We keep getting asked by small facade-cleaning firms for something that does a five-storey front without a lift or scaffold. I want a hose-fed cleaning drone in our catalogue. The pump, detergent doser and reel stay on the ground. Count on 80 a year. It should cost us no more than about 6,000 dollars to build, packs included.

The pump gives 146 bar, and our hose is 8 mm outside with a 5 mm bore. 29 m of it weighs 1.7 kg full, and the drone has to lift all of that. At the nozzle I want 100 bar and 10 L/min as foam. Take-off mass, hose included, is 9.2 kg at most, because that's what the operators' papers cover. I'd like 24 minutes in the air per charge. Our chargers stop at 52.8 V. It works in its own spray, so IP45. In flight it can't be wider than 1.5 m, guards and all, or it won't pass between balconies and trees.

Pilots will touch the wall. A nose-on nudge at 0.3 m/s mustn't break anything or put a blade on the glass. They also need to see how far off and how square to the wall they are, from 1 to 5 m. A snagged hose mustn't drag the drone down, and the water has to stop if power fails. It travels in a van, so it should pack down without tools. Last thing: customers will want to fly our 0.5 kg inspection camera on it with the hose off. Its quick mount grips a plain 46 mm ring, so leave a damped place for that underneath.

**Design reasoning**

**What the wall and the hose ask for**

1. **Loads.**
   - Weight is 9.2 × 9.81 = 90 N, or 22.6 N a rotor.
   - Water at 100 bar leaves at about 141 m/s, so 10 L/min (0.167 kg/s) pushes back with 24 N.
   - The full hose pulls down with 17 N.
   - With the jet aimed 18° upward, the rotors must give √((90 + 7)² + 23²) = 100 N together, or 25 N each.

**Lift within 1.5 m**

2. **Four rotors of 533 mm.** Six of the same size, with the same 54 mm between discs, would be about 1.6 m wide with guards. Six of 435 mm have the same total disc area and would fit. They need two more motors, hinges and speed controllers, and the cost aim speaks against that. Four come to 1,310 mm over the guards.

3. **Direct drive.** A 6010 outrunner at 120 rpm/V gives 0.08 N m/A: 1.0 N m without end at 12.5 A and 1.7 N m at the peak. Loaded hover needs an estimated 0.65 N m at 3,000 rpm, and spraying about 0.72. At 4,800 rpm lift grows to 22.6 × (4,800/3,000)² = 58 N a rotor. Two 688 bearings carry the 8 mm shaft. Metal sleeves take the motor screws' clamp force past the pod's nylon floor.

4. **Rotors under the arms.** The discs turn about 214 mm above the ground and the lance lies at 444 mm, so all the water gear on top is clear of the blades.

5. **Moulded blades.** 640 a year pay for two moulds, one for each hand. They are the only large pieces that earn tooling. PA6-GF30 keeps its full 20 × 6.3 mm root out to the washers' rim. Each blade pulls with an estimated 820 N at full speed. Its 5 mm shoulder screw is held on both sides, so shear is 820/(2 × 19.6) = 21 MPa.

**A lance that does not tip the aircraft**

6. **On top, cranked up 18°.** Under the belly the lance would run through the camera's place. On top and straight, the recoil would pass about 144 mm above the estimated centre of mass and pitch the nose up with 3.5 N m. The crank brings the jet's line about 50 mm below that centre, which leaves 1.2 N m.

7. **Pipe for pressure, sleeve for bending.** The titanium pipe is 10 × 1.2 mm. At its thread roots about 0.59 mm of wall is left, so a blocked nozzle at 146 bar gives 14.6 × 7.6/(2 × 0.59) = 94 MPa. At the front clamp the jet's line lies 155 mm below the lance. The recoil's 23 N along the lance thus makes 3.5 N m, or 24 MPa in the 20 × 0.5 mm sleeve. The nozzle ends about 220 mm ahead of the front discs.

8. **Hose at the side.** The breakaway coupling hangs from the cradle's left foot and ends below the discs. It parts at 60 N, while the rotors have 4 × 58 − 90 = 142 N to spare. The price is a steady roll of 17 × 0.104 = 1.8 N m. The valve is shut at rest, so the water stops without current.

**Touching the wall**

9. **Guards on the front rotors only.** Each covers 120° with three arcs of 4 × 0.5 mm tube, and blade tips pass 19.5 mm inside the uprights. They serve slanting and sideways touches, since nose-on the nozzle arrives first. Full rings on all four would cost mass that the hose needs.

10. **Two rangefinders, 384 mm apart.** They read 0.2 to 8 m, and their difference shows how square the aircraft is.

**Packing into a van**

11. **Arms fold at forked hinges.** Leaning pins send the rear arms up and the front arms down, so they pass each other. The pin is two short dowels with 11 mm between the cheeks for the wires. A threaded sleeve locks each joint by hand. The 24 × 0.8 mm arm tube sees 58 N × 234 mm = 13.6 N m beside the knuckle, or 41 MPa. A 100 N knock on the end of a guard makes about 20 N m there, or 62 MPa. Drawn 7075-T6 yields at about 450 MPa, so it bears both easily.

12. **Legs unscrew.** A vee turns the leg on to a cross pin, and a collar draws it home. A leg that has missed the pin stays 11 mm out, where its collar finds no thread.

**Power and dry electronics**

13. **Two 12-cell packs of 274 Wh.** Twelve cells are full at 52.8 V. A loaded hover draws an estimated 26 A, under one pack's 35 A fuse, so one pack can bring the aircraft down.

14. **One dry body.** Hull, upper frame and top cover close on foam gaskets. The nose ahead of the hatch is vented and holds only a sealed fan, a sealed camera, their sealed plugs and the heat sink.

**Making, at 80 a year**
- Shells, pods, cradle and guard joints: PA12, printed from powder. This needs no tools and allows ribs, wire ties and screw wells in one piece.
- Hinges, motor pieces and leg joints: turned, and milled or cross-drilled where needed.
- Lock sleeves and leg collars: turned acetal, which runs dry on anodised threads.
- Nozzle ring: EPDM, pressed in a small plain mould.
- Arms, legs, skids and spokes: sawn 7075 tube, bonded. Arcs are rolled.
- Hatch, spreader, hub plates, windows and gaskets: laser-cut. The hub plates' pivot holes are then reamed.
- Bought: motor kits, bearings, cells, sensors, valve, coupling, hose and fasteners.

**Cables and hoses**
- Each arm carries two 16 AWG power wires, three signal wires and one coaxial lead, tied at both ends.
- Aerial and lamp leads unplug in the pod, so its cover comes off.
- One sealed plug serves valve, rangefinders and kit beacon.
- A short hose joins elbow and coupling. Nothing wet enters the shell.

**Assembly and service**
1. Fit belly sensors and legs to the hull.
2. Build each arm with hinge, sleeve, pod, motor and controller; bond and screw its root into the hull.
3. Fit the boards and plug in the harnesses with the hull open.
4. Close with the upper frame; add sensors, hub board, hatch, nose and covers.
5. Fit camera mount, strap and washing kit; pressure-test.
6. Fit guards, propellers, packs and latch.

For service, tapped dowels pull out to change an arm once its leads are unplugged, and a circlip frees the nozzle's tip and mesh.

**Check against the brief**
- Five storeys: met, as about 15 m of front takes half of the 29 m hose.
- 100 bar and 10 L/min: missed by a few bar. Friction in the hose alone takes the 46 bar allowed. The climb takes another 1.5 bar, and feed hose, valve and coupling add theirs. These losses have to be worked out, and a question to the buyer: can the pump give that much more? The orifice is 1.3 mm; flow and foam are to be tested.
- Lift 29 m of hose within 9.2 kg: missed. The budget is 7.4 kg dry, but pieces, wires and feed hose add up to an estimated 7.60 kg, so take-off is 9.30 kg, or about 9.34 with the water in pipe and feed hose. All 29 m must fly, so the printed shells and cradle must shed 0.2 kg to come back to the budget; their walls have to be worked out.
- 24 minutes: missed at the worst place. 548 Wh/1,200 W gives 27 minutes to empty in loaded hover. Spraying all the time at full height needs about 1,400 W, which gives 23. Larger packs would add mass, so a question to the buyer: is that, less a landing reserve, enough?
- 52.8 V: met.
- Width 1.5 m: met, 1,310 mm.
- Nudge at 0.3 m/s: 0.41 J. Nose-on, the nozzle touches first, about 185 mm ahead of the guards. That keeps the blades off the glass, but a bare mouth would pass the whole knock to the lance. So a rubber ring stands 10 mm ahead of it. Squeezed by an estimated 5 mm, it holds the push to 2 × 0.41/0.005 = 164 N. The pipe's thread roots then see 164 N × 29 mm/29 mm³ = 164 MPa, against about 275 for the titanium. Water at 100 bar adds about 30 MPa lengthwise and the thread is a notch, so the pipe's life under repeated touches has to be worked out. The ring is to be tested. In a slanting touch the arcs yield at an estimated 100 N, so the guard must give 8 mm first: also to be tested. The rear rotors are bare, as two more guards would add an estimated 2 × 0.16 = 0.32 kg. The controller is to stop the aircraft before they touch anything that the stereo modules at sides and tail see; this is to be tested. As spray may blind the modules, the handbook must call for a second person on every flight, who watches sides and tail from the ground.
- Wall distance, 1 to 5 m: met in clear air by the sensors' 0.2 to 8 m, once software that is still to be written puts both readings on the pilot's screen. Readings through spray are to be tested. So is squareness, since one degree is only 7 mm between the two readings.
- Snagged hose: met for a pull straight along the coupling, 60 N against 142 N. A slanting pull is to be tested.
- Water off without power: met.
- IP45: to be tested.
- Packing without tools: met. Arms, blades and legs pack by hand; guards and lance need a key and so stay on. Folded, that makes 2 × 0.50 = 1.0 m across the guards and 0.41 + 0.78 = 1.19 m from guards to nozzle. A van has about 1.2 m between its wheel arches.
- Camera: the 46 mm ring is met. A ring 17 mm shorter would leave only 3 mm plain below the struts; this one leaves 20 mm for the mount's jaws. A question to the buyer: are they higher than that? Grip and damping at 0.5 kg are to be tested. A cord in the box is to catch the camera if it slips, but isn't in the model yet. It is to be looped round both arms of the bracket, above the dampers, and tied to the camera with at most 30 mm of slack.
- 6,000 dollars: not costed. A priced list of all pieces, packs included, is needed before release. Four rotors, printed shells and tooling for few pieces serve it.

Two weak spots need early trials. A pod floor of 3 mm would reach an estimated 23 MPa in the fastest pitch, against about 25 for nylon beside a hot motor. A break drops the aircraft, so the floor is 4.5 mm thick and sees 23 × (3/4.5)² = 10 MPa. The blade's solid root may hide voids, so first mouldings should be cut open.

The model that follows doesn't have the lighter shells and cradle yet. Its mass, nozzle pressure, pipe life and cost, and the trials of pod floor, blade roots, rear rotors and nozzle ring hold up its release.

design.py (build123d, millimetres) builds the pieces and their assembly, and ends with product, the parts list, where each made piece names the folder of its shop programs. Part 1 of 4:

FILE: design.py
"""Hose-fed facade washing drone: a folding quadcopter with inverted rotors, front guards and a foam lance."""
import math
from collections import namedtuple

from build123d import *


CUT = Mode.SUBTRACT
SIDES = (1, -1)  # right, left
BOND = 0.3  # glue gap on the diameter of a sintered socket
SEAM = 0.3  # between sintered pieces that slide or meet
PILOT = 2.3  # for 2.9 tapping screws
CLEAR_M3, CLEAR_M4 = 3.4, 4.5
COARSE_M3 = 3.6  # ISO 273 coarse, for screws that stand far apart in sintered pieces
INSERT_D, INSERT_L, INSERT_HOLE = 4, 4, 6  # M3 heat-set insert
M4_INSERT_D = 5
BOSS_D = 8
BOARD_T = 1.6
GASKET_W, GASKET_T, GASKET_GAP = 3, 3, 2  # soft closed-cell foam, 20 kPa when squeezed by a third
CORD, GLAND_DEPTH, GLAND_W = 1.5, 1.2, 2  # O-rings, squeezed by a fifth
RAMP_H, RAMP_L = 0.4, 1.2  # lead-in of 18 degrees for an O-ring, ISO 3601-2

# Arms. An arm's frame lies on its rotor axis, with x outward along the tube.
ARM_Z = 274
FRONT_MOTOR, FRONT_SWEEP, FRONT_REACH = (363, 291), 30, 288  # reach: from the hinge pin to the rotor
REAR_MOTOR, REAR_SWEEP, REAR_REACH = (315, -294), -34, 256
CANT = 3  # of each rotor about its arm, to help the yaw
FRONT_LEAN, REAR_LEAN = 10, 20  # of the hinge pins: front arms fold down and rear arms up, so that they pass each other
ARM_D, ARM_WALL = 24, 0.8

# Arm hinge, along x from its pin
BARREL_D, WIRE_BORE = 27.9, 17.5
LOCK_THREAD, LOCK_PITCH, LOCK_RELIEF = 27, 1.5, (24.7, 3)  # M27 x 1.5
SPIGOT_D = 24
ROOT_END, ROOT_SHOULDER, ROOT_TIP, ROOT_FLANGE_D = -55, -31, 9, 31
ROOT_SCREW_X, ROOT_SCREW_SEAT, ROOT_MOUTH_D = -40, 16.2, 21
FORK_DEPTH, FORK_GAP, TONGUE_W, TONGUE_GAP, TONGUE_ROOT = 16.6, 18, 17.9, 11, 14.5
KNUCKLE_BARREL_END, KNUCKLE_SHOULDER, KNUCKLE_END, KNUCKLE_SPIGOT_D = 16.5, 28, 54, ARM_D - 2 * ARM_WALL - 0.2
KNUCKLE_BORE, KNUCKLE_BORE_START = 20, 36
CLOCK_PIN_X, CLOCK_PIN_D, CLOCK_PIN_L = 33, 3, 4  # sets the tube, and so the rotor's cant, to the knuckle
HINGE_PIN_D, HINGE_PIN_L, HINGE_PIN_Z, HINGE_EYE_D = 4, 8, 5.6, 4.05
PIN_PRESS = 0.015  # p6
DRAG_RING_BORE = 15  # an O-ring in each cheek rubs on the fork with 90 N: 1.2 N m holds an unlocked arm
FOLD = 100
SLEEVE_D, SLEEVE_START, SLEEVE_END, SLEEVE_BORE = 34, -29, 26, 28
SLEEVE_GROOVES, SLEEVE_GROOVE_W, SLEEVE_GROOVE_D = (-13, 11), 3, 32.4
NUT_THREAD_L, SLEEVE_TURNS = 9, 35
SLEEVE_RING_X, SLEEVE_RING_BORE = -24, 25

# Pod and speed controller
POD_D, POD_BOTTOM, POD_FLOOR, POD_RIM, POD_WALL = 66, -23.5, -19, -10, 1.8
SOCKET_D, SOCKET_MOUTH, SOCKET_END, TUBE_END = 30, -47, -20, -22
HOOD = [(POD_RIM, 0, POD_D, POD_D), (-1, 0, 65, 57), (9, 0, 62, 45), (18, 0, 54, 30)]  # z, centre x, length, width
HOOD_WALL = 1.3
STRIP, STRIP_GAP, STRIP_D, STRIP_X = 2, 1.5, 61.8, -25  # square foam strip round the rim and over the socket
HOOD_SCREWS, HOOD_SCREW_SEAT = [(x, y) for x in (-14, 14) for y in (23, -23)], -7
HOOD_WELL_D, HOOD_NOTCH_W, HOOD_NOTCH_Z = 6.2, 4, -5  # each well is notched where its wall would run out to nothing
FIN = [(-4, 21, 26, 24), (22, 23, 24, 21), (40, 23, 20, 18), (90, 21, 15, 13)]
NECK = [(-4, 18, 30, 30), (31, 20, 28, 28)]
AERIAL_X, AERIAL_D, AERIAL_L, AERIAL_Z = 22, 8, 56, 30
CAP_X, CAP_Z, CAP_D, CAP_H, CAP_WALL, CAP_FLANGE_D = 20, 35, 47, 35, 1.5, 52
LAMP_X, LAMP_Z = 35.5, 16
LENS_D, LENS_H, LENS_STEM_D, LENS_STEM_L = 11, 2, 8, 3
ESC_Z, ESC_HOLES = -14.5, [(0, 24.5), (0, -24.5)]
ESC_HALF = [(-13, 2.6), (-19.5, 2.6), (-19.5, 18.5), (-9.5, 18.5), (-9.5, 27.5), (9.5, 27.5), (9.5, 18.5), (22, 18.5), (28, 6.5), (19.5, 6.5)]  # notched for tie finger and motor leads
HAUNCH_END, HAUNCH_FOOT_H, ESC_GAP = HOOD_SCREWS[-1][0], 3, 1  # the haunches end in the outer screw posts
PHASE_X, PHASE_PAD_X, PHASE_PITCH, GROMMET_D = 23, 13.5, 4.8, 6
POD_PIN_X, POD_PIN_SEAT, POD_PIN_D, POD_PIN_L = -32, -19, 3, 10

# Motor, 60 x 10 outrunner
BASE_RIM_Z, BASE_PAD_D, BASE_PAD_Z = -25, 37.5, -28
BASE_WINDOWS, BASE_WINDOW_D, BASE_WINDOW_PCD = 12, 10, 51  # all round but at the motor's leads
SPREADER_D, SPREADER_T, LIMITER_D = 40, 1.5, 6  # the motor's screws clamp plate, sleeves and base, all metal, round the pod's floor
MOTOR_PCD, MOTOR_SCREW_SEAT = 32, POD_FLOOR + SPREADER_T
COOLER_D, COOLER_BORE, COOLER_TOP = 24, 16.6, POD_FLOOR  # centres the motor and takes the spreader's heat
THERMAL_PAD = (15, 36, 3)  # under all six transistors
STATOR_D, STATOR_BORE, STATOR_TOP, STACK, SLOTS, STATOR_STOP_D = 60, 22, -32, 10, 24, 26
STEM_D, STEM_END, STEM_BORE = 21.95, -44.5, 14.5
BEARING_BORE, BEARING_D, BEARING_W, BEARING_RACE_D = 8, 16, 5, 10.6  # 688
BELL_D, BELL_BORE, BELL_TOP, BELL_FLOOR, BELL_BOTTOM, BELL_EDGE = 67, 65, -26.3, -49.5, -51.5, 2
BELL_STEP_D, BELL_HUB_D, BELL_HUB_Z, BELL_NOSE_D = 63, 33, -45.5, 10.4
BELL_VENTS, BELL_VENT_D, BELL_VENT_PCD = 8, 12, 48
BELL_WINDOWS, BELL_WINDOW_D = [(x, y) for x in (-10, 10) for y in (-5, 5)], 7.5
RING_TOP, RING_H, POLES, AIR_GAP = -31, 12, 28, 0.25
SHAFT_PRESS_D, SHAFT_HEAD_D, SHAFT_HEAD_H, SHAFT_TAP_L, SHAFT_DRILL_L = 8.03, 10.95, 3, 9, 12
SHAFT_SEAT_D, SPACER_BORE = 8.005, 8.1  # k5

# Propeller, 21 x 10 inch. Its blades are weighed and paired within 0.05 g, and it is balanced on a mandrel
PROP_R, PIVOT_R = 266.5, 24
HUB_T, HUB_GAP, HUB_EAR_D, HUB_BLOCK, HUB_CORNER, HUB_BORE = 5, 8, 18, (24, 36), 6, 11
HUB_PLATE_T, HUB_SCREW_Y, DOG_D, DOG_H = 2, 13, 11.8, 4
HUB_WINDOWS, HUB_WINDOW_D = [(x, y) for x in (-6.7, 6.7) for y in (-10, 10)], 8
PIVOT_D, PIVOT_L, PIVOT_NECK_L, PIVOT_THREAD_L, PIVOT_HOLE_D = 5, 12, 2, 8, 5.2  # shoulder screw 5 x 12, M4
PIVOT_PLAY, PIVOT_SEAT = 0.02, PIVOT_L - HUB_GAP - HUB_PLATE_T  # the shoulder fits a seat in the hub and a reamed hole in the plate, and so works in double shear
PIVOT_POSITION = 0.025  # zone of those seats and holes, so that both screws go in at once
BLADE_ROOT_D, BLADE_ROOT_T, BLADE_ROOT_L, BLADE_ROOT_EDGE = 20, 6.3, 8, 1.8  # the root keeps its full section out to the washers' rim
BLADE_WASHER_T = 0.5
BLADE_SPRING_H = round(HUB_GAP - BLADE_ROOT_T - 2 * BLADE_WASHER_T, 1)
BLADE_Z = BELL_BOTTOM - HUB_T - BLADE_WASHER_T - BLADE_ROOT_T / 2
# radius, chord, its part ahead of the pivot line, pitch angle, thickness, camber, thickness of the edges
BLADE = [(40, 20, 9, 3, 6.3, 0, 3.5), (50, 28, 11, 12, 5.6, 0.4, 2), (63, 44, 15, 21, 4.5, 1.2, 0.8), (82, 52, 17, 24, 4.2, 1.8, 0.8),
         (106, 49, 17, 21, 3.9, 1.9, 0.8), (135, 43, 15, 17, 3.4, 1.7, 0.8), (165, 36, 13, 14, 2.9, 1.4, 0.8), (195, 30, 10, 12, 2.4, 1.1, 0.8),
         (225, 23, 7, 10, 2, 0.8, 0.8), (249, 16, 4, 9, 1.6, 0.5, 0.8), (PROP_R, 8, 0, 9, 1.3, 0.2, 0.8)]
BLADE_SWING = (-95, 102)  # back and ahead, until the neck meets the hub

# Guard, in the arm's frame
GUARD_R, GUARD_HALF, SPOKE_Z = 290, 60, 7
ARC_D, ARC_WALL, ARC_LEVELS, ARC_OVERRUN = 4, 0.5, (-2, -44, -86), 1.8
POST_D, POST_FOOT, POST_SOCKET_L, BRACE_D, BRACE_Z = 8, -96, 22, 4, -92
POST_RIB, POST_RIB_T = 12, 4  # sintered nylon needs this rib to bear a knock
MAIN_SPOKE_D, SIDE_SPOKE_D, SPOKE_WALL, MAIN_SPOKE_START, SPOKE_STOP = 10, 8, 0.6, 42, 5
SIDE_SPOKE_ROOT = (-66, 17)
CLAMP_X, CLAMP_L, CLAMP_D, CLAMP_GAP, CLAMP_EAR_T = -72, 42, 31, 1, 7.5
CLAMP_SCREWS = [(-79, 17), (-79, -17)]
YOKE, YOKE_WALL, YOKE_H, YOKE_SKIN = (38.5, 28.2), 7, 12, 1.8

# Legs, along z from the skid's axis
SKID_X, SKID_D, SKID_L, LEG_D, LEG_SPLAY = 192, 16, 312, 22, 25
SKID_WALL, LEG_WALL = 0.6, 0.7
PAD_D, PAD_L, PAD_DEPTH = 24, 22, 18
TEE_L, TEE_TOP, LEG_FOOT, LEG_TOP = 36, 38, 11, 236
PLUG_SPIGOT_D, PLUG_SPIGOT_L, PLUG_FLANGE_D, PLUG_FLANGE_T, PLUG_NOSE_D, PLUG_L, PLUG_BORE = LEG_D - 2 * LEG_WALL - 0.2, 28, 27, 3, 20.93, 31, 18
PLUG_SLOT_W, PLUG_SLOT_L, PLUG_VEE_W = 3.2, 11.5, 14  # a leg that misses the pin stays 11 mm out, where its collar finds no thread
LEG_SOCKET_BORE, LEG_SOCKET_THREAD_L, LEG_SOCKET_L, LEG_PIN_D, LEG_PIN_L, LEG_PIN_Z = 21, 12, 38, 3, 28, 18.5
PLUG_PIN_Z, TEE_PIN_Z = -21, 24  # cross pins keep the skid square to the plug's slot
COLLAR_THREAD, COLLAR_RELIEF, COLLAR_LIP, COLLAR_L = 30, (30.4, 3), 4, 14  # M30 x 1.5
COLLAR_RING_Z = -2
LEG_SEAT = LEG_TOP + PLUG_FLANGE_T
LEG_BOSS, LEG_BOSS_L = LEG_SEAT + LEG_SOCKET_THREAD_L, 44

# Body. Its pieces share one origin, the middle of the belly. Plans are right halves, from the rear forward.
BELLY_Z, WALL = 240, 1.8
HULL_PLAN = [(44, -130), (64, -100), (64, 95), (45, 128)]
BELLY_PLAN = [(38, -108), (50, -90), (50, 92), (36, 116)]
BILGE_H, HULL_H, DECK_TOP, TRAY_UNDER, TRAY_TOP = 16, 52, 54, 142.4, 144
STUB_D, STUB_BORE, FRONT_STUB_END, REAR_STUB_END = 34, 29, -73, -64
TIE_Z, TIE_T, TIE_W, TIE_AT = -3, 2.5, 3, 3  # finger for a cable tie at both mouths of an arm
LEDGE_UNDER, HULL_MOUTH, GUSSET_T, GUSSET_W = 47.5, (-101, 97), 2.5, 44
DECK_SCREWS = [(s * 54, y) for s in SIDES for y in (-86, -26, 30, 82)]  # driven from below
DECK_PEG_L, DECK_SCREW_SEAT, WELL_D = 5, 44, 7.6
DECK_SOCKET_D = BOSS_D + 1  # hull and frame may shrink apart by 0.6 from corner to corner
DRAINS = [(s * 30, y) for s in SIDES for y in (-102, 88)]
BELLY_GROOVES = (-27, -9, 9, 27)
SPINE_W, SPINE_WEB, BULKHEAD_Y, BULKHEAD_T, SOCKET_PAD_T = 12, 2.5, 27.3, 1.6, 3
CABLE_WAY, CABLE_WAY_Y, TRAY_WAY, TRAY_WAY_Y = (100, 38), 55, (30, 22), 72
# A dry room behind the vented nose joins the hull to the top cover and holds every plug; a gasketed hatch shuts it
ROOM_W, ROOM_WALL, ROOM_FRONT, ROOM_FLANGE_T, ROOM_MOUTH, ROOM_Z = 108, 1.2, 87, 2.5, (92, 60), 104
HATCH, HATCH_T, HATCH_HOLES = (110, 70), 1, (104, 44)
RAIL_X, RAIL_W, RAIL_H, RAIL_POINT = 16, 4, 1.7, 14
NOSE_PLAN = [(73, 28), (73, 62), (64, 101), (42, 134)]
NOSE_RIM_PLAN = [(64, 28), (64, 62), (60, 97), (42, 127)]
NOSE_BEVEL, NOSE_WALL, VENT_Z, CHEEK_VENT_Y = 14, 1.5, 108, 66
NOSE_SCREW_Y, NOSE_SCREW_Z = 34, (78, 118)
COVER_PLAN = [(46, -125), (65, -110), (65, 102), (40, 141)]
CROWN_PLAN = [(40, -115), (54, -103), (54, 90), (32, 120)]
COVER_EAVE, COVER_TOP = 166, 178
COVER_SCREWS, COVER_SCREW_SEAT = [(s * 44, -78) for s in SIDES], 175.5
ANCHORS = [(s * 37, y) for s in SIDES for y in (29, 75.5)]  # screws through the lance's saddle and the cover
PILLAR_D, PILLAR_TOP, PILLAR_RING_BORE = 11, 173, 6
DOME_Y, DOME_D = 92, 44

# Battery, from the middle of its inner rear edge
PACK_REAR, PACK_L, PACK_W, PACK_H, PACK_BEVEL, PACK_WALL, PACK_LID_T = -122, 149, 70, 87.8, (10, 14), 1.5, 3
PACK_LEAD_IN, GROOVE_WALL = 2, 1.2
GRIP, GRIP_LIP, GRIP_UNDERCUT, GRIP_DEPTH = (42, 15), 2, 6, 8
PACK_Z = DECK_TOP + PACK_H / 2
CELLS, CELL, CELL_X, TAB, TAB_X, TAB_GAP = 12, (55, 120, 6.2), 30, (8, 7, 0.4), 20, 4
TAB_SLOT = (8.8, 0.7)  # each tab passes the board and is soldered on its open side
CELL_START = GRIP_DEPTH + PACK_WALL
CELL_PAD, CELL_PAD_X = (38, 110, 6), 35  # the cells may swell 3.6 mm each way, a tenth of their stack
PACK_VENT, PACK_VENT_D, MEMBRANE_D, MEMBRANE_T = (CELL_X, 24), 5, 10, 0.3
MONITOR, MONITOR_Y = (54, 76), CELL_START + CELL[1] + TAB_GAP
BLADE_PLUG, CONTACT_PITCH, PIN_PITCH, CONTACT_L = (30, 10), 16, 3, 8
GUIDE_PITCH, GUIDE_D, GUIDE_L, SOCKET_FLOAT = 24, 3, 12, 0.8  # two pointed pins draw the floating header into line before its blades enter
LATCH_L, LATCH_W, LATCH_T, LATCH_FLOOR = 44, 11.6, 8.6, 2.2
LATCH_PIVOT_L = 10  # shoulder screw 5 x 10, M4
RIDGE_X, RIDGE_H, RIDGE_TOP = 3.2, 1, 0.8  # the latch's detent
LATCH_LIFT = round(LATCH_PIVOT_L - LATCH_T, 1)
SPRING_D, SPRING_WIRE, SPRING_COILS, SPRING_FREE, SPRING_FITTED = 8, 1, 3, 10.8, LATCH_PIVOT_L - LATCH_FLOOR  # 25 N

# Electronics
STACK_HOLES = [(x, y) for x in (39, -39) for y in (22, -22)]
POWER_BOARD, POWER_BOARD_Y, POWER_Z, STANDOFF_L = (92, 98), 9, 8, 16
FLIGHT_BOARD, FLIGHT_Z = (88, 80), POWER_Z + BOARD_T + STANDOFF_L
HUB_BOARD, HUB_BOARD_Y, HUB_BOARD_Z = (60, 156), -2, 164
HUB_BOARD_HOLES = [(x, y) for x in (20, -20) for y in (-73, 44)]
BEACON_Y, BUTTON_Y, BUTTON_D, SWITCH_H = -16, -70, 10, 5
BUTTON_FLANGE_D, BUTTON_WEB_D, BUTTON_GAP = 22, 17, 0.6
PORT, PORT_D, PORT_H, PORT_THREAD_L = (21, 62), 10, 16, 6.5  # M8 x 1, IEC 61076-2-104
PORT_FLANGE_D, PORT_FLANGE_Z = 16, COVER_TOP - WALL - GASKET_GAP
ELBOW_PLUG = (24, 12.5)  # to the cable's exit, out and up
BELLY_EYE_Y, BELLY_EYE_Z, BELLY_LAMP_Y, BELLY_LAMP_D = -84, 11, -62, 12
EYE, EYE_BASE, EYE_BARREL = (68, 14, 12), 52, 3  # stereo module
EYE_FACE_SCREW, EYE_SIDE_SCREW, EYE_Z, TOP_EYE_Y, SIDE_EYE_Y = 17, 12, 156, -98, -28
PANE = (66, 13, 1)
GH_PITCH, GH_HEIGHT, GH_DEPTH = 1.25, 4.4, 3.2  # JST GH sockets of the bought units
IMU_Y, IMU, IMU_PAD_T = 100, (24, 24, 14), 3
COMPASS, COMPASS_AT = (16, 16, 6), (-49, -97)  # in the corner farthest from the valve and the packs' leads
VISION, M5_SOCKETS, M5_D, M5_H = (70, 50, 12), [(-28, 14), (28, -12)], 7, 4  # sealed sockets for fan and camera, IEC 61076-2-105
FAN_S, FAN_T, FAN_PITCH, FAN_BORE, FAN_HUB = 40, 10, 32, 37.4, 21
SINK_BASE, SINK_H, SINK_FINS, SINK_FIN_T = 2, 15, 8, 1.2
CAMERA_Y, CAMERA_Z, CAMERA, CAMERA_LENS_D = 114, 73, 20, 14
CAMERA_EAR_X, CAMERA_EAR_Z, CAMERA_EAR_T = 14, -13, 3

GIMBAL_SCREWS, GIMBAL_PAD_T = [(20, 104), (-20, 104)], 4
DAMPERS = [(s * x, y, z) for x, y, z in ((62, 188, -21), (36, 96, -7)) for s in SIDES]  # upper seats
DAMPER_H, DAMPER_NECK, DAMPER_EYE_D, DAMPER_EYE_T = 13, 6, 15, 3
GIMBAL_RING, GIMBAL_RING_D, GIMBAL_RING_L = (0, 136, -22), 46, 29  # 20 mm are plain below the struts, for the mount's jaws

# Washing kit, in the body's frame
LANCE_Z, LANCE_D, LANCE_WALL, LANCE_START, LANCE_END = 204, 20, 0.5, 18, 586
PIPE_D, PIPE_WALL, PIPE_BEND_Y, PIPE_BEND_R, CRANK, PIPE_TIP_L, PIPE_THREAD_L = 10, 1.2, 596, 30, 18, 30, 10  # M10 x 1 at both ends
BUSH_L, BUSH_FLANGE = 15, 3
CRADLE_Y, CRADLE_W, CRADLE_T, CRADLE_SKIN = 38, 28, 7, 2  # arch and saddle are channels, open toward the aircraft
CRADLE_HALF = [(80, 0), (80, 154), (58, 179)]  # inner face
SADDLE_UNDER = CRADLE_HALF[-1][1]
SADDLE_TOP = SADDLE_UNDER + CRADLE_T
LANCE_CLAMPS, LANCE_CLAMP_L, LANCE_CLAMP_X = (CRADLE_Y, 116), 16, 15
STRAP_T, STRAP_END = 5, 84
STRAP_SCREWS = [(s * 28, y) for s in SIDES for y in (32, 74)]
CRADLE_SCREWS = [(s * 84, CRADLE_Y + y) for s in SIDES for y in (-8, 8)]
BOX_X, BOX_Y, BOX, BOX_WALL, BOX_LID_T, VALVE_Y = 22, -18, (92, 60, 44), 1.5, 5, -26  # the elbow's hexagon lies outside the box
KIT_BEACON = (30, -2)  # the box hides the aircraft's upper beacon, so its lid repeats it
BOX_SCREWS = [(BOX_X + x, BOX_Y + y) for x in (-41, 41) for y in (-25, 25)]
VALVE, VALVE_SCREWS, COIL_D, COIL_END = (24, 40, 24), [(8, VALVE_Y - 4), (-8, VALVE_Y - 4)], 30, 54
COIL_LEAD_X, LEAD_SLOT_W, HOSE_D, ELBOW_Y = 44, 4.6, 8, -66
BONDED_SEAL, ELBOW_COLLAR_D = (10.7, 16, 1.5), 16.5  # M10
HOSE_AT, LUG_T = (-104, CRADLE_Y), 6  # the hose hangs from a lug on the cradle's left foot, beside the leg
COUPLING_THREAD, COUPLING_NECK_L, COUPLING_D, COUPLING_TOP, COUPLING_END = 12, 12, 16, 28, -48  # M12 x 1
JET_HEX, JET_HEX_L, JET_L, JET_THREAD, JET_PITCH, JET_RELIEF, ORIFICE_D = 17, 10, 14, 16, 1.5, (13.5, 3), 1.3  # 10 L/min at 100 bar
FOAM_L, FOAM_D, FOAM_NECK_D, FOAM_TAPER_L, FOAM_BORE, FOAM_STEP, FOAM_THROAT = 135, 34, 23, 50, 28, 60, 14.5
AIR_HOLE_D, AIR_HOLE_Z, MESH_T = 5, 25, 12
CLIP_Z, CLIP_GROOVE_D, CLIP_GROOVE_W = 130, 29.4, 1.3  # DIN 472, 28 x 1.2
TIP_D, TIP_BORE, TIP_BORE_END, TIP_SLOT, TIP_RING_Z = 27.8, 25, 119, (14, 6), 125
BUFFER_D, BUFFER_START, BUFFER_END, BUFFER_BORE, BUFFER_BEAD = 40, 119, 145, (30, 34), (32, 121, 2)  # rubber ring on the nozzle's mouth; bead: diameter, start, width
CROSSBAR_Y, CROSSBAR_L, CROSSBAR_D, CROSSBAR_PITCH = 330, 400, 8, 34
RANGER_X, RANGER, RANGER_HOUSING = 192, (21, 13, 35), (28, 26, 48)
CROSS_SCREW = (15, 12)

Arm = namedtuple("Arm", "name place hinge level reach spin phase clock")


def arm_at(name, side, motor, sweep, reach, lean, spin, phase):
    """spin: 1 for a rotor that turns anticlockwise seen from above; phase: the heading of its blades."""
    heading = sweep if side > 0 else 180 - sweep
    level = Pos(side * motor[0], motor[1], ARM_Z) * Rot(Z=heading)
    roll = side * lean + (180 if spin > 0 else 0)
    return Arm(name, level * Rot(X=spin * CANT), level * Pos(X=-reach) * Rot(X=roll), level * Pos(X=-reach), reach, spin, phase - heading, roll - spin * CANT)


ARMS = [arm_at("front right", 1, FRONT_MOTOR, FRONT_SWEEP, FRONT_REACH, FRONT_LEAN, 1, 149),
        arm_at("front left", -1, FRONT_MOTOR, FRONT_SWEEP, FRONT_REACH, FRONT_LEAN, -1, 52),
        arm_at("rear left", -1, REAR_MOTOR, REAR_SWEEP, REAR_REACH, REAR_LEAN, 1, 145),
        arm_at("rear right", 1, REAR_MOTOR, REAR_SWEEP, REAR_REACH, REAR_LEAN, -1, 152)]
FRONT, REAR = ARMS[:2], ARMS[2:]
BODY = Pos(Z=BELLY_Z)
LEGS = [Pos(s * SKID_X, 0, PAD_D / 2) * Rot(Y=-s * LEG_SPLAY) for s in SIDES]
PACKS = [Pos(s * (SPINE_W / 2 + SEAM), PACK_REAR, PACK_Z) * Rot(Y=90 - s * 90) for s in SIDES]


def facing(at, way, across=None):
    """A place whose z points along way."""
    return Plane(at, x_dir=across, z_dir=way).location


# Outer faces of the sensor windows: front, rear, right, left, top, belly
WINDOWS = [facing((0, COVER_PLAN[-1][1], EYE_Z), (0, 1, 0), (-1, 0, 0)), facing((0, COVER_PLAN[0][1], EYE_Z), (0, -1, 0), (1, 0, 0)),
           *[facing((s * COVER_PLAN[1][0], SIDE_EYE_Y, EYE_Z), (s, 0, 0), (0, s, 0)) for s in SIDES],
           facing((0, TOP_EYE_Y, COVER_TOP), (0, 0, 1), (-1, 0, 0)), facing((0, BELLY_EYE_Y, 0), (0, 0, -1), (1, 0, 0))]
EYES = [w * Pos(Z=-GASKET_W - EYE_BARREL) for w in WINDOWS[:5]] + [WINDOWS[5] * Pos(Z=-BELLY_EYE_Z)]
SIDE_POST = Vector(GUARD_R, 0, SPOKE_Z).rotate(Axis.Z, GUARD_HALF)
SIDE_SPOKE = SIDE_POST - Vector(*SIDE_SPOKE_ROOT, SPOKE_Z)
BRACE_L = round(2 * SIDE_POST.Y) + POST_D
PIPE_START = VALVE_Y + VALVE[1] / 2 - PIPE_THREAD_L
NOZZLE = Pos(0, PIPE_BEND_Y, LANCE_Z + PIPE_BEND_R) * Rot(X=CRANK) * facing((0, PIPE_TIP_L, -PIPE_BEND_R), (0, 1, 0), (1, 0, 0))

# Sawn stock: diameter, wall, length
TUBES = {"front arm": (ARM_D, ARM_WALL, FRONT_REACH - KNUCKLE_SHOULDER + TUBE_END),
         "rear arm": (ARM_D, ARM_WALL, REAR_REACH - KNUCKLE_SHOULDER + TUBE_END),
         "leg": (LEG_D, LEG_WALL, LEG_TOP - LEG_FOOT),
         "skid": (SKID_D, SKID_WALL, SKID_L),
         "main spoke": (MAIN_SPOKE_D, SPOKE_WALL, GUARD_R - SPOKE_STOP - MAIN_SPOKE_START),
         "side spoke": (SIDE_SPOKE_D, SPOKE_WALL, int(SIDE_SPOKE.length) - SPOKE_STOP),
         "brace": (BRACE_D, ARC_WALL, BRACE_L),
         "lance": (LANCE_D, LANCE_WALL, LANCE_END - LANCE_START),
         "crossbar": (CROSSBAR_D, LANCE_WALL, CROSSBAR_L)}


# Features, each added to the part that is being built

def rod(a, b, d, mode=Mode.ADD):
    way = Vector(b) - Vector(a)
    add(Solid.make_cylinder(d / 2, way.length, Plane(a, z_dir=way)), mode=mode)


def posts(places, z0, z1, d, mode=Mode.ADD):
    add([Solid.make_cylinder(d / 2, abs(z1 - z0), Plane((x, y, min(z0, z1)))) for x, y in places], mode=mode)


def disc(z0, z1, d, mode=Mode.ADD):
    posts([(0, 0)], z0, z1, d, mode)


def block(xs, ys, zs, mode=Mode.ADD):
    add(Solid.make_box(*(abs(b - a) for a, b in (xs, ys, zs)), Plane((min(xs), min(ys), min(zs)))), mode=mode)


def span(width, middle=0):
    return middle - width / 2, middle + width / 2


def turned(profile, axis=Axis.Z, mode=Mode.ADD):
    """Revolves a closed outline of (diameter, place along the axis)."""
    outline = Wire.make_polygon([(d / 2, 0, at) if axis == Axis.Z else (at, d / 2, 0) for d, at in profile])
    add(Solid.revolve(Face(outline), 360, axis), mode=mode)


def plan(half, z, inset=0, corner=7):
    """A symmetric plan with round corners at height z."""
    with BuildSketch(Plane.XY.offset(z)) as outline:
        Polygon(*half, *[(-x, y) for x, y in half[::-1]], align=None)
        if inset:
            offset(amount=-inset, kind=Kind.INTERSECTION)
        fillet(outline.vertices(), corner - inset)
    return outline.sketch


def oval(z, x, length, width, inset=0):
    with BuildSketch(Plane((x, 0, z))) as outline:
        Ellipse(length / 2 - inset, width / 2 - inset)
    return outline.sketch


def lozenge(z, x, length, width, inset=0):
    with BuildSketch(Plane((x, 0, z))) as outline:
        RectangleRounded(length - 2 * inset, width - 2 * inset, 0.4 * width - inset)
    return outline.sketch


def tube_holes(name):
    """Pin holes in a tube's wall: bearing, place along it, diameter."""
    length = TUBES[name][2]
    if name == "leg":
        return [(bearing, at, LEG_PIN_D) for at in (TEE_PIN_Z - LEG_FOOT, length + PLUG_PIN_Z) for bearing in (90, 270)]
    if name.endswith("arm"):  # one clocking hole for the right arm and one for the left; the glue is injected through the spare one
        clocks = [(90 + arm.clock, CLOCK_PIN_X - KNUCKLE_SHOULDER, CLOCK_PIN_D) for arm in (FRONT if name == "front arm" else REAR)]
        return [(0, length + POD_PIN_X - TUBE_END, POD_PIN_D), *clocks]
    return []


def make_tube(name):
    d, wall, length = TUBES[name]
    with BuildPart() as tube:
        with BuildSketch():
            Circle(d / 2)
            Circle(d / 2 - wall, mode=CUT)
        extrude(amount=length)
        for bearing, at, hole in tube_holes(name):
            rod((0, 0, at), Vector(d, 0, at).rotate(Axis.Z, bearing), hole, CUT)
    return tube.part


def make_front_arm_tube():
    return make_tube("front arm")


def make_rear_arm_tube():
    return make_tube("rear arm")


LEG_L = TUBES["leg"][2]
LEG_RAMP = [(LEG_D - 2 * RAMP_H, LEG_L), (LEG_D, LEG_L - RAMP_L)]


def make_leg_tube():
    """The collar's O-ring goes on over a lead-in at the top, before the plug is bonded in."""
    tube = make_tube("leg")
    with BuildPart() as leg:
        add(tube)
        turned([*LEG_RAMP, (LEG_D, LEG_L)], mode=CUT)
    return leg.part


def make_skid_tube():
    return make_tube("skid")


def make_main_spoke():
    return make_tube("main spoke")


def make_side_spoke():
    return make_tube("side spoke")


def make_guard_brace():
    return make_tube("brace")


def make_lance_sleeve():
    return make_tube("lance")


def make_crossbar_rod():
    return make_tube("crossbar")


# Arm hinge

ROOT_OUTLINE = [(SPIGOT_D - 1, ROOT_END), (SPIGOT_D, ROOT_END + 1), (SPIGOT_D, ROOT_SHOULDER), (ROOT_FLANGE_D, ROOT_SHOULDER),
                (ROOT_FLANGE_D, SLEEVE_START), (BARREL_D, SLEEVE_START), (BARREL_D, ROOT_TIP - 1), (BARREL_D - 2, ROOT_TIP)]
ROOT_MOUTH = [(ROOT_MOUTH_D, ROOT_END), (ROOT_MOUTH_D, ROOT_SCREW_X - 5), (WIRE_BORE, ROOT_SCREW_X - 2.5)]
LOCK_START = KNUCKLE_BARREL_END + LOCK_RELIEF[1]
KNUCKLE_OUTLINE = [(BARREL_D - 1, -FORK_DEPTH), (BARREL_D, 0.5 - FORK_DEPTH), (BARREL_D, KNUCKLE_BARREL_END), (LOCK_THREAD, KNUCKLE_BARREL_END),
                   (LOCK_THREAD, KNUCKLE_SHOULDER - 1), (LOCK_THREAD - 2, KNUCKLE_SHOULDER),
                   (KNUCKLE_SPIGOT_D, KNUCKLE_SHOULDER), (KNUCKLE_SPIGOT_D, KNUCKLE_END - 1), (KNUCKLE_SPIGOT_D - 0.6, KNUCKLE_END)]
KNUCKLE_INSIDE = [(KNUCKLE_BORE + 0.6, KNUCKLE_END), (KNUCKLE_BORE, KNUCKLE_END - 1), (KNUCKLE_BORE, KNUCKLE_BORE_START + 2), (WIRE_BORE, KNUCKLE_BORE_START)]
DRAG_RING_FLOOR = FORK_GAP / 2 - GLAND_DEPTH


def groove(d, outer, start, width, axis=Axis.Z):
    turned([(d, start), (outer, start), (outer, start + width), (d, start + width)], axis, CUT)


def make_hinge_root():
    with BuildPart() as root:
        turned([*ROOT_MOUTH[::-1], *ROOT_OUTLINE, (WIRE_BORE, ROOT_TIP)], Axis.X)
        groove(SLEEVE_BORE - 2 * GLAND_DEPTH, SLEEVE_BORE, SLEEVE_RING_X - GLAND_W / 2, GLAND_W, Axis.X)  # its O-ring seals the sleeve and keeps it from creeping back
        block((-FORK_DEPTH, ROOT_TIP), span(SLEEVE_D), span(FORK_GAP), CUT)
        disc(*span(SLEEVE_D), HINGE_PIN_D, CUT)
        posts([(ROOT_SCREW_X, 0)], *span(SLEEVE_D), 3, CUT)  # M3, clocks the root in the hull
    return root.part


def make_hinge_knuckle():
    with BuildPart() as knuckle:
        turned([(0, -FORK_DEPTH), *KNUCKLE_OUTLINE, *KNUCKLE_INSIDE, (WIRE_BORE, TONGUE_ROOT), (0, TONGUE_ROOT)], Axis.X)
        groove(LOCK_RELIEF[0], LOCK_THREAD, KNUCKLE_BARREL_END, LOCK_RELIEF[1], Axis.X)
        for zs in (span(TONGUE_GAP), (TONGUE_W / 2, BARREL_D), (-TONGUE_W / 2, -BARREL_D)):  # two cheeks, with the wires between them
            block((-FORK_DEPTH, TONGUE_ROOT), span(SLEEVE_D), zs, CUT)
        with BuildSketch():  # the tail is round on the folding side; its square side is the stop in flight
            Rectangle(FORK_DEPTH + 1, FORK_DEPTH + 1, align=(Align.MAX, Align.MIN))
            Circle(FORK_DEPTH, mode=CUT)
        extrude(amount=BARREL_D, both=True, mode=CUT)
        disc(*span(SLEEVE_D), HINGE_EYE_D, CUT)
        for s in SIDES:
            groove(*span(2 * GLAND_W, DRAG_RING_BORE + CORD), s * DRAG_RING_FLOOR, s * GLAND_DEPTH)
        rod((CLOCK_PIN_X, 0, 0), (CLOCK_PIN_X, ARM_D, 0), CLOCK_PIN_D, CUT)
    return knuckle.part


SLEEVE_OUTLINE = [(SLEEVE_D - 1, SLEEVE_START), (SLEEVE_D, SLEEVE_START + 0.5), (SLEEVE_D, SLEEVE_END - 5), (SLEEVE_D - 3, SLEEVE_END)]
SLEEVE_NUT = SLEEVE_END - NUT_THREAD_L


def make_lock_sleeve():
    """Screwed along the knuckle, it splints the hinge and presses on the root's flange."""
    with BuildPart() as sleeve:
        turned([*SLEEVE_OUTLINE, (LOCK_THREAD, SLEEVE_END), (LOCK_THREAD, SLEEVE_NUT), (SLEEVE_BORE, SLEEVE_NUT),
                (SLEEVE_BORE, SLEEVE_START + 0.5), (SLEEVE_BORE + 1, SLEEVE_START)], Axis.X)
        for x in SLEEVE_GROOVES:
            groove(SLEEVE_GROOVE_D, SLEEVE_D, x, SLEEVE_GROOVE_W, Axis.X)
    return sleeve.part


# Pods

MOTOR_SCREWS = [(p.position.X, p.position.Y) for p in PolarLocations(MOTOR_PCD / 2, 4, 45)]
PHASES = [(PHASE_PAD_X, k * PHASE_PITCH) for k in (-1, 0, 1)]
ESC_OUTLINE = [*[(x, -y) for x, y in ESC_HALF], *ESC_HALF[::-1]]


def tie_finger(mouth, way, bar=ARM_D):
    for start, end, width in ((-2, 0, bar), (0, TIE_AT + 2, TIE_W), (TIE_AT + 2, TIE_AT + 3.5, TIE_W + 1.2)):
        block((mouth + way * start, mouth + way * end), span(width), (TIE_Z, TIE_Z - TIE_T))


def socket_arch(xs, grow=0, foot=POD_RIM, mode=Mode.ADD):
    """Over the arm's socket and down to the rim; its flanks slope, so that the hood presses the strip there too."""
    r = SOCKET_D / 2 + grow
    with BuildSketch(Plane.YZ.offset(xs[0])) as arch:
        with BuildLine():
            ThreePointArc((r, 0), (0, r), (-r, 0))
            half = [(r, 0), (r + 2, POD_RIM), (r + 2, foot)][:2 if foot == POD_RIM else 3]
            Polyline(*half, *[(-y, z) for y, z in half[::-1]])
        make_face()
    extrude(arch.sketch, xs[1] - xs[0], dir=(1, 0, 0), mode=mode)


def rim_strip(top):
    """The strip's way round the rim, from one flank of the arch to the other."""
    with BuildPart() as strip:
        inner, outer = span(2 * STRIP, STRIP_D)
        turned([(inner, POD_RIM - STRIP_GAP), (outer, POD_RIM - STRIP_GAP), (outer, top), (inner, top)])
        block((-POD_D, 0), span(SOCKET_D + 4), (POD_BOTTOM, 0), CUT)
    return strip.part


def make_pod_seal():
    rim = rim_strip(POD_RIM - STRIP_GAP + STRIP)
    with BuildPart() as seal:
        socket_arch(span(STRIP, STRIP_X), STRIP)
        socket_arch(span(STRIP, STRIP_X), mode=CUT)
        add(rim)
    return seal.part


def make_motor_pod():
    rebate, ledge, bore = rim_strip(POD_RIM), STRIP_D - STRIP, POD_D - 2 * POD_WALL
    with BuildPart() as pod:
        disc(POD_BOTTOM, POD_RIM, POD_D)
        turned([(0, POD_FLOOR), (bore, POD_FLOOR), (bore, POD_RIM - 4), (ledge, POD_RIM - 2.5), (ledge, POD_RIM), (0, POD_RIM)], mode=CUT)
        socket_arch((STRIP_X - 3, TUBE_END), foot=POD_BOTTOM)
        block((STRIP_X - 4.5, STRIP_X), span(SOCKET_D - 2), (POD_BOTTOM, 0))
        rod((SOCKET_MOUTH, 0, 0), (SOCKET_END, 0, 0), SOCKET_D)
        with BuildSketch(Plane.XZ):  # keel between socket and dish
            Polygon((SOCKET_MOUTH + 3, -8), (-POD_D / 2, POD_BOTTOM), (SOCKET_END, POD_BOTTOM), (SOCKET_END, -8), align=None)
        extrude(amount=11, both=True)
        with BuildSketch(Plane.XY.offset(POD_FLOOR)) as foot:  # thick floor round the spreader
            Circle(POD_D / 2)
            Circle(SPREADER_D / 2 + SEAM, mode=CUT)
            with Locations((HAUNCH_END, 0)):
                Rectangle(POD_D, POD_D, align=(Align.MIN, Align.CENTER), mode=CUT)
        extrude(amount=HAUNCH_FOOT_H)
        with BuildSketch(Plane.XY.offset(POD_FLOOR)):  # haunches carry the rotor's moment round the speed controller into the socket
            add(foot.sketch_local)
            offset(Polygon(*ESC_OUTLINE, align=None, mode=Mode.PRIVATE), ESC_GAP, mode=CUT)
        extrude(amount=POD_RIM - STRIP_GAP - POD_FLOOR)
        for x in (SOCKET_MOUTH + 1, SOCKET_MOUTH + 7):  # hoop ribs
            rod((x, 0, 0), (x + 3, 0, 0), SOCKET_D + 3)
        posts(HOOD_SCREWS, POD_FLOOR, POD_RIM, BOSS_D - 1)
        posts(ESC_HOLES, POD_FLOOR, ESC_Z, 6.5)
        turned([(0, SOCKET_MOUTH), (ARM_D + 1.5, SOCKET_MOUTH), (ARM_D + BOND, SOCKET_MOUTH + 0.6), (ARM_D + BOND, TUBE_END),
                (ARM_D - 3, TUBE_END), (ARM_D - 3, SOCKET_END), (0, SOCKET_END)], Axis.X, CUT)
        tie_finger(SOCKET_END, 1)
        posts(HOOD_SCREWS + ESC_HOLES, POD_BOTTOM + 2.5, POD_RIM, PILOT, CUT)
        add(rebate, mode=CUT)
        posts(MOTOR_SCREWS, POD_BOTTOM, POD_FLOOR, LIMITER_D - 0.05, CUT)
        disc(POD_BOTTOM, POD_FLOOR, COOLER_D + SEAM, CUT)
        posts([(POD_PIN_X, 0)], POD_BOTTOM, 0, POD_PIN_D, CUT)
        posts([(POD_PIN_X, 0)], POD_BOTTOM, POD_PIN_SEAT, 2 * POD_PIN_D, CUT)
        block((PHASE_X, POD_D / 2), span(3), (POD_BOTTOM, POD_BOTTOM + 0.9), CUT)  # drain
        with BuildSketch(Plane((PHASE_X, 0, POD_BOTTOM))):
            SlotCenterToCenter(PHASE_PITCH, GROMMET_D + 3, rotation=90)
        extrude(amount=POD_FLOOR - POD_BOTTOM, mode=CUT)
    return pod.part


def hood_cavity(mast):
    with BuildPart() as cavity:
        loft([oval(z - (HOOD_WALL if z > 0 else 0.5), *row, HOOD_WALL) for z, *row in HOOD])
        loft([lozenge(z + 2, *row, HOOD_WALL + 0.2) for z, *row in mast[:3]], ruled=True)
        posts(HOOD_SCREWS, POD_RIM, HOOD[-1][0], BOSS_D + 0.4, CUT)
    return cavity.part


def hood(mast):
    """The shell over a pod, with its aerial mast, lamp seat, screw wells and the flange and cuff that press the strip."""
    loft([oval(*row) for row in HOOD])
    loft([lozenge(*row) for row in mast], ruled=True)
    add(hood_cavity(mast), mode=CUT)
    rod((LAMP_X - 5, 0, LAMP_Z), (LAMP_X, 0, LAMP_Z), LENS_D + 2)
    turned([(STRIP_D - STRIP, POD_RIM), (POD_D - 1.5, POD_RIM), (POD_D - 2, POD_RIM + 1.2), (STRIP_D - STRIP, POD_RIM + 1.2)])
    socket_arch((STRIP_X - 1.5, SOCKET_END + 1), STRIP_GAP + HOOD_WALL)
    socket_arch((SOCKET_MOUTH, SOCKET_END + 1), STRIP_GAP, mode=CUT)
    posts(HOOD_SCREWS, HOOD_SCREW_SEAT, HOOD[-1][0], HOOD_WELL_D, CUT)
    with Locations([facing((x, y, 0), (0, 0, 1), (x, y, 0)) for x, y in HOOD_SCREWS]):
        block((0, HOOD_WELL_D), span(HOOD_NOTCH_W), (HOOD_NOTCH_Z, HOOD[-1][0]), CUT)
    posts(HOOD_SCREWS, POD_RIM, HOOD_SCREW_SEAT, CLEAR_M3, CUT)
    rod((LAMP_X - 8, 0, LAMP_Z), (LAMP_X, 0, LAMP_Z), LENS_STEM_D + 0.2, CUT)


def make_front_pod_cover():
    with BuildPart() as cover:
        hood(FIN)
        fillet(cover.faces().sort_by(Axis.Z)[-1].edges(), 3)
        posts([(AERIAL_X, 0)], LAMP_Z + 6, AERIAL_Z + AERIAL_L, AERIAL_D + BOND, CUT)
    return cover.part


def make_rear_pod_cover():
    with BuildPart() as cover:
        hood(NECK)
        with Locations((CAP_X, 0, CAP_Z)):  # table for the aerial, with a spigot for its cap
            spigot = CAP_D - 2 * CAP_WALL - BOND
            turned([(20, -6), (30, -6), (CAP_FLANGE_D, -3), (CAP_FLANGE_D, 0), (spigot, 0), (spigot, 2.5), (spigot - 1, 3),
                    (spigot - 3, 3), (spigot - 3, 0), (20, 0)])
    return cover.part


def make_aerial_cap():
    with BuildPart() as cap:
        turned([(0, 0), (CAP_D, 0), (CAP_D, 5), (CAP_D - 3, CAP_H), (0, CAP_H)])
        fillet(cap.edges().sort_by(Axis.Z)[-1], 6)
        bore = CAP_D - 2 * CAP_WALL
        turned([(0, 0), (bore, 0), (bore, 5), (bore - 2.5, CAP_H - 6), (bore - 10, CAP_H - CAP_WALL), (0, CAP_H - CAP_WALL)], mode=CUT)
    return cap.part


LENS_OUTLINE = [(LENS_STEM_D, -LENS_STEM_L), (LENS_STEM_D, 0), (LENS_D, 0), (LENS_D, LENS_H - 1), (LENS_D - 3, LENS_H)]


def make_lamp_lens():
    with BuildPart() as lens:
        turned([(0, -LENS_STEM_L), *LENS_OUTLINE, (0, LENS_H)])
    return lens.part


def make_speed_controller():
    with BuildPart() as board:
        with BuildSketch():
            Polygon(*ESC_OUTLINE, align=None)
        extrude(amount=BOARD_T)
        posts(ESC_HOLES, 0, BOARD_T, 3.2, CUT)
    return board.part


# Motor

BASE_OUTLINE = [(STEM_D - 1, STEM_END), (STEM_D, STEM_END + 0.5), (STEM_D, STATOR_TOP), (STATOR_STOP_D, STATOR_TOP), (STATOR_STOP_D, BASE_PAD_Z),
                (BASE_PAD_D, BASE_PAD_Z), (BASE_PAD_D, BASE_RIM_Z), (POD_D, BASE_RIM_Z), (POD_D, POD_BOTTOM)]
COOLER_OUTLINE = [(COOLER_D - 0.6, COOLER_TOP), (COOLER_D, COOLER_TOP - 0.3), (COOLER_D, POD_BOTTOM)]
BASE_WINDOW_PLACES = [(p.position.X, p.position.Y) for p in PolarLocations(BASE_WINDOW_PCD / 2, BASE_WINDOWS)][2:-1]

SPACER_L = POD_BOTTOM - STEM_END - 2 * BEARING_W
SHAFT_TOP = POD_BOTTOM - 0.4  # the screw's flange bears on the bearing, not on the shaft
SHAFT_OUTLINE = [(SHAFT_HEAD_D - 1, BELL_BOTTOM - SHAFT_HEAD_H), (SHAFT_HEAD_D, BELL_BOTTOM - SHAFT_HEAD_H + 0.5), (SHAFT_HEAD_D, BELL_BOTTOM),
                 (SHAFT_PRESS_D, BELL_BOTTOM), (SHAFT_PRESS_D, STEM_END - 1), (SHAFT_SEAT_D, STEM_END - 0.5),
                 (SHAFT_SEAT_D, SHAFT_TOP - 0.5), (BEARING_BORE - 0.6, SHAFT_TOP)]


def bearing_seat(mouth, way):
    seat = BEARING_D - 0.01  # N7
    return [(BEARING_D + 0.6, mouth), (seat, mouth + way * 0.3), (seat, mouth + way * BEARING_W), (STEM_BORE, mouth + way * BEARING_W)]


def make_motor_base():
    with BuildPart() as base:
        turned([*BASE_OUTLINE, *COOLER_OUTLINE[::-1], (COOLER_BORE, COOLER_TOP), *bearing_seat(POD_BOTTOM, -1), *bearing_seat(STEM_END, 1)[::-1]])
        posts(MOTOR_SCREWS, BASE_PAD_Z, POD_BOTTOM, 3, CUT)  # M3
        posts([(PHASE_X, 0)], BASE_PAD_Z, POD_BOTTOM, GROMMET_D, CUT)
        posts(BASE_WINDOW_PLACES, BASE_RIM_Z, POD_BOTTOM, BASE_WINDOW_D, CUT)
    return base.part


def make_bearing_spacer():
    """Between the inner rings, so that the shaft's screw does not clamp through the balls."""
    return make_ring(SPACER_BORE, BELL_NOSE_D, SPACER_L)


def make_heat_spreader():
    with BuildPart() as plate:
        disc(0, SPREADER_T, SPREADER_D)
        posts(MOTOR_SCREWS, 0, SPREADER_T, CLEAR_M3, CUT)
    return plate.part


def make_thermal_pad():
    with BuildPart() as pad:
        Box(*THERMAL_PAD, align=(Align.CENTER, Align.CENTER, Align.MIN))
    return pad.part


BELL_VENT_PLACES = [(p.position.X, p.position.Y) for p in PolarLocations(BELL_VENT_PCD / 2, BELL_VENTS)]
HUB_SCREWS = [(0, s * HUB_SCREW_Y) for s in SIDES]
PIVOTS = [(s * PIVOT_R, 0) for s in SIDES]


def make_motor_bell():
    with BuildPart() as bell:
        ledge = RING_TOP - RING_H
        turned([(BEARING_BORE + 1, BELL_BOTTOM), (BELL_D - 2 * BELL_EDGE, BELL_BOTTOM), (BELL_D, BELL_BOTTOM + BELL_EDGE), (BELL_D, BELL_TOP),
                (BELL_BORE + 0.6, BELL_TOP), (BELL_BORE, BELL_TOP - 0.3), (BELL_BORE, ledge), (BELL_STEP_D, ledge), (BELL_STEP_D, BELL_FLOOR),
                (BELL_HUB_D, BELL_FLOOR), (BELL_HUB_D, BELL_HUB_Z), (BELL_NOSE_D, BELL_HUB_Z), (BELL_NOSE_D, STEM_END),
                (BEARING_BORE, STEM_END), (BEARING_BORE, BELL_BOTTOM + 0.5)])
        posts(BELL_VENT_PLACES, BELL_BOTTOM, BELL_FLOOR, BELL_VENT_D, CUT)
        posts(BELL_WINDOWS, BELL_BOTTOM, BELL_HUB_Z, BELL_WINDOW_D, CUT)
        posts(HUB_SCREWS, BELL_BOTTOM, BELL_HUB_Z, 3, CUT)  # M3
    return bell.part


def make_motor_shaft():
    with BuildPart() as shaft:
        turned([(0, BELL_BOTTOM - SHAFT_HEAD_H), *SHAFT_OUTLINE, (4, SHAFT_TOP), (4, SHAFT_TOP - SHAFT_TAP_L),  # M4
                (3.3, SHAFT_TOP - SHAFT_TAP_L), (3.3, SHAFT_TOP - SHAFT_DRILL_L), (0, SHAFT_TOP - SHAFT_DRILL_L - 0.6)])
    return shaft.part


def make_stator():
    with BuildPart() as stator:
        with BuildSketch(Plane.XY.offset(STATOR_TOP)):
            Circle(STATOR_D / 2)
            Circle(STATOR_BORE / 2, mode=CUT)
            with PolarLocations(STATOR_D / 2, SLOTS, 180 / SLOTS):
                Rectangle(20, 0.8, mode=CUT)
        extrude(amount=-STACK)
    return stator.part


def make_winding():
    """The coil ends on one face of the stator."""
    with BuildPart() as winding:
        with BuildSketch():
            with PolarLocations(24.5, SLOTS):
                RectangleRounded(8.5, 4.6, 1.5)
        extrude(amount=3)
        turned([(39, 0), (42, 0), (42, 1.5), (39, 1.5)])
    return winding.part


def make_magnet_ring():
    with BuildPart() as ring:
        with BuildSketch(Plane.XY.offset(RING_TOP)):
            Circle(BELL_BORE / 2 - 0.03)
            Circle(BELL_STEP_D / 2, mode=CUT)
            with PolarLocations(STATOR_D / 2 + AIR_GAP, POLES):
                Rectangle(1.5, 5.5, align=(Align.MIN, Align.CENTER))
        extrude(amount=-RING_H)
    return ring.part


# Propeller

def hub_outline():
    with BuildSketch() as outline:
        RectangleRounded(*HUB_BLOCK, HUB_CORNER)
        SlotCenterToCenter(2 * PIVOT_R, HUB_EAR_D)
        fillet([v for v in outline.vertices() if abs(v.Y) < HUB_EAR_D / 2 + 0.1 and abs(v.X) < PIVOT_R - 1], 2.9)
    return outline.sketch


def make_propeller_hub():
    with BuildPart() as hub:
        extrude(hub_outline(), -HUB_T)
        with BuildSketch(Plane.XY.offset(-HUB_T)):
            RectangleRounded(*HUB_BLOCK, HUB_CORNER)
        extrude(amount=-HUB_GAP)
        disc(0, -HUB_T - HUB_GAP, HUB_BORE, CUT)  # centres on the shaft's head
        posts(HUB_SCREWS, 0, -HUB_T - HUB_GAP, CLEAR_M3, CUT)
        posts(PIVOTS, 0, DOG_H, DOG_D)  # dogs: they take the torque from two of the bell's vents
        posts(PIVOTS, DOG_H, -HUB_T, 4, CUT)  # M4
        posts(PIVOTS, PIVOT_SEAT - HUB_T, -HUB_T, PIVOT_D, CUT)
        posts(HUB_WINDOWS, 0, -HUB_T - HUB_GAP, HUB_WINDOW_D, CUT)
    return hub.part


def make_hub_plate():
    with BuildPart() as plate:
        extrude(hub_outline(), HUB_PLATE_T)
        posts(HUB_SCREWS, 0, HUB_PLATE_T, CLEAR_M3, CUT)
        posts(PIVOTS, 0, HUB_PLATE_T, PIVOT_D, CUT)
    return plate.part


def blade_line(row, spin, face):
    """Points from the leading to the trailing edge, on the upper face (1), the lower one (-1) or between them (0)."""
    radius, chord, ahead, angle, thick, camber, land = row
    points = []
    for along, full in ((0, 0), (0.06, 0.55), (0.18, 0.92), (0.35, 1), (0.55, 0.83), (0.78, 0.46), (1, 0)):
        reach = ahead - along * chord
        rise = 4 * camber * along * (1 - along) + face * (land + (thick - land) * full) / 2
        points.append(Vector(radius - PIVOT_R, spin * reach * math.cos(math.radians(angle)), reach * math.sin(math.radians(angle)) + rise))
    return points


def aerofoil(row, spin):
    """Each face is in three stretches, which run into the root's flat and its two round edges."""
    upper, lower = blade_line(row, spin, 1), blade_line(row, spin, -1)
    top, under = ([Edge.make_spline(line).trim(a, b) for a, b in ((0, 0.1), (0.1, 0.9), (0.9, 1))] for line in (upper, lower[::-1]))
    return Face(Wire([*top, Edge.make_line(upper[-1], lower[-1]), *under, Edge.make_line(lower[0], upper[0])]))


def make_blade(spin):
    with BuildPart() as blade:
        with BuildSketch(Plane.YZ) as root:
            RectangleRounded(BLADE_ROOT_D, BLADE_ROOT_T, BLADE_ROOT_EDGE)
        extrude(amount=BLADE_ROOT_L)
        loft([blade.faces().sort_by(Axis.X)[-1], *[aerofoil(row, spin) for row in BLADE]])
        revolve(split(root.sketch, Plane.ZX, mode=Mode.PRIVATE), Axis.Z, 180)
        disc(*span(BLADE_ROOT_T), PIVOT_HOLE_D, CUT)
    return blade.part


def make_anticlockwise_blade():
    return make_blade(1)


def make_clockwise_blade():
    return make_blade(-1)


# Guards

def clamp_half(way, ear):
    """One half of the guard's clamp round the arm: above it (1) or below (-1)."""
    x0, x1 = span(CLAMP_L, CLAMP_X)
    rod((x0, 0, 0), (x1, 0, 0), CLAMP_D)
    block(span(11, CLAMP_SCREWS[0][0]), span(2 * CLAMP_SCREWS[0][1]), (0, way * ear))
    posts(CLAMP_SCREWS, 0, way * ear, 11)
    block((x0, x1), span(2 * CLAMP_D), (way * CLAMP_GAP / 2, -way * CLAMP_D), CUT)
    posts(CLAMP_SCREWS, way * ear, way * CLAMP_D, 7, CUT)


def make_guard_hub():
    with BuildPart() as hub:
        with BuildSketch(Plane.XY.offset(CLAMP_GAP / 2)) as yoke:  # round the pod, a channel that is open below
            Ellipse(YOKE[0] + YOKE_WALL, YOKE[1] + YOKE_WALL)
            Polygon((CLAMP_X, -22), (-10, -34), (-10, 34), (CLAMP_X, 22), align=None)
            Ellipse(*YOKE, mode=CUT)
            with Locations((CLAMP_X + CLAMP_L / 2, 0)):
                Rectangle(30, SOCKET_D + 5, align=(Align.MIN, Align.CENTER), mode=CUT)
        extrude(amount=YOKE_H)
        with BuildSketch(Plane.XY.offset(CLAMP_GAP / 2)):
            add(yoke.sketch_local)
            offset(amount=-YOKE_SKIN)
        extrude(amount=YOKE_H - YOKE_SKIN, mode=CUT)
        clamp_half(1, CLAMP_EAR_T)
        rod((YOKE[0] + 0.5, 0, SPOKE_Z), (MAIN_SPOKE_START + 20, 0, SPOKE_Z), MAIN_SPOKE_D + 4)
        rod((MAIN_SPOKE_START, 0, SPOKE_Z), (GUARD_R, 0, SPOKE_Z), MAIN_SPOKE_D + BOND, CUT)
        for s in SIDES:
            with Locations(side_spoke_place(s)):
                disc(-3, 22, SIDE_SPOKE_D + 4)
                disc(0, 40, SIDE_SPOKE_D + BOND, CUT)
        rod((CLAMP_X - CLAMP_L, 0, 0), (0, 0, 0), ARM_D, CUT)
        posts(CLAMP_SCREWS, 0, CLAMP_EAR_T, CLEAR_M3, CUT)
    return hub.part


def side_spoke_place(side):
    return facing((SIDE_SPOKE_ROOT[0], side * SIDE_SPOKE_ROOT[1], SPOKE_Z), (SIDE_SPOKE.X, side * SIDE_SPOKE.Y, 0))


def make_guard_cap():
    with BuildPart() as cap:
        clamp_half(-1, CLAMP_EAR_T + 3)
        rod((CLAMP_X - CLAMP_L, 0, 0), (0, 0, 0), ARM_D, CUT)
        posts(CLAMP_SCREWS, 0, -CLAMP_EAR_T, CLEAR_M3, CUT)
        with BuildSketch(Plane.XY.offset(-CLAMP_EAR_T)):  # pockets that keep the lock nuts from turning
            with Locations(CLAMP_SCREWS):
                RegularPolygon((5.5 + SEAM) / 2, 6, major_radius=False)
        extrude(amount=-3, mode=CUT)
    return cap.part
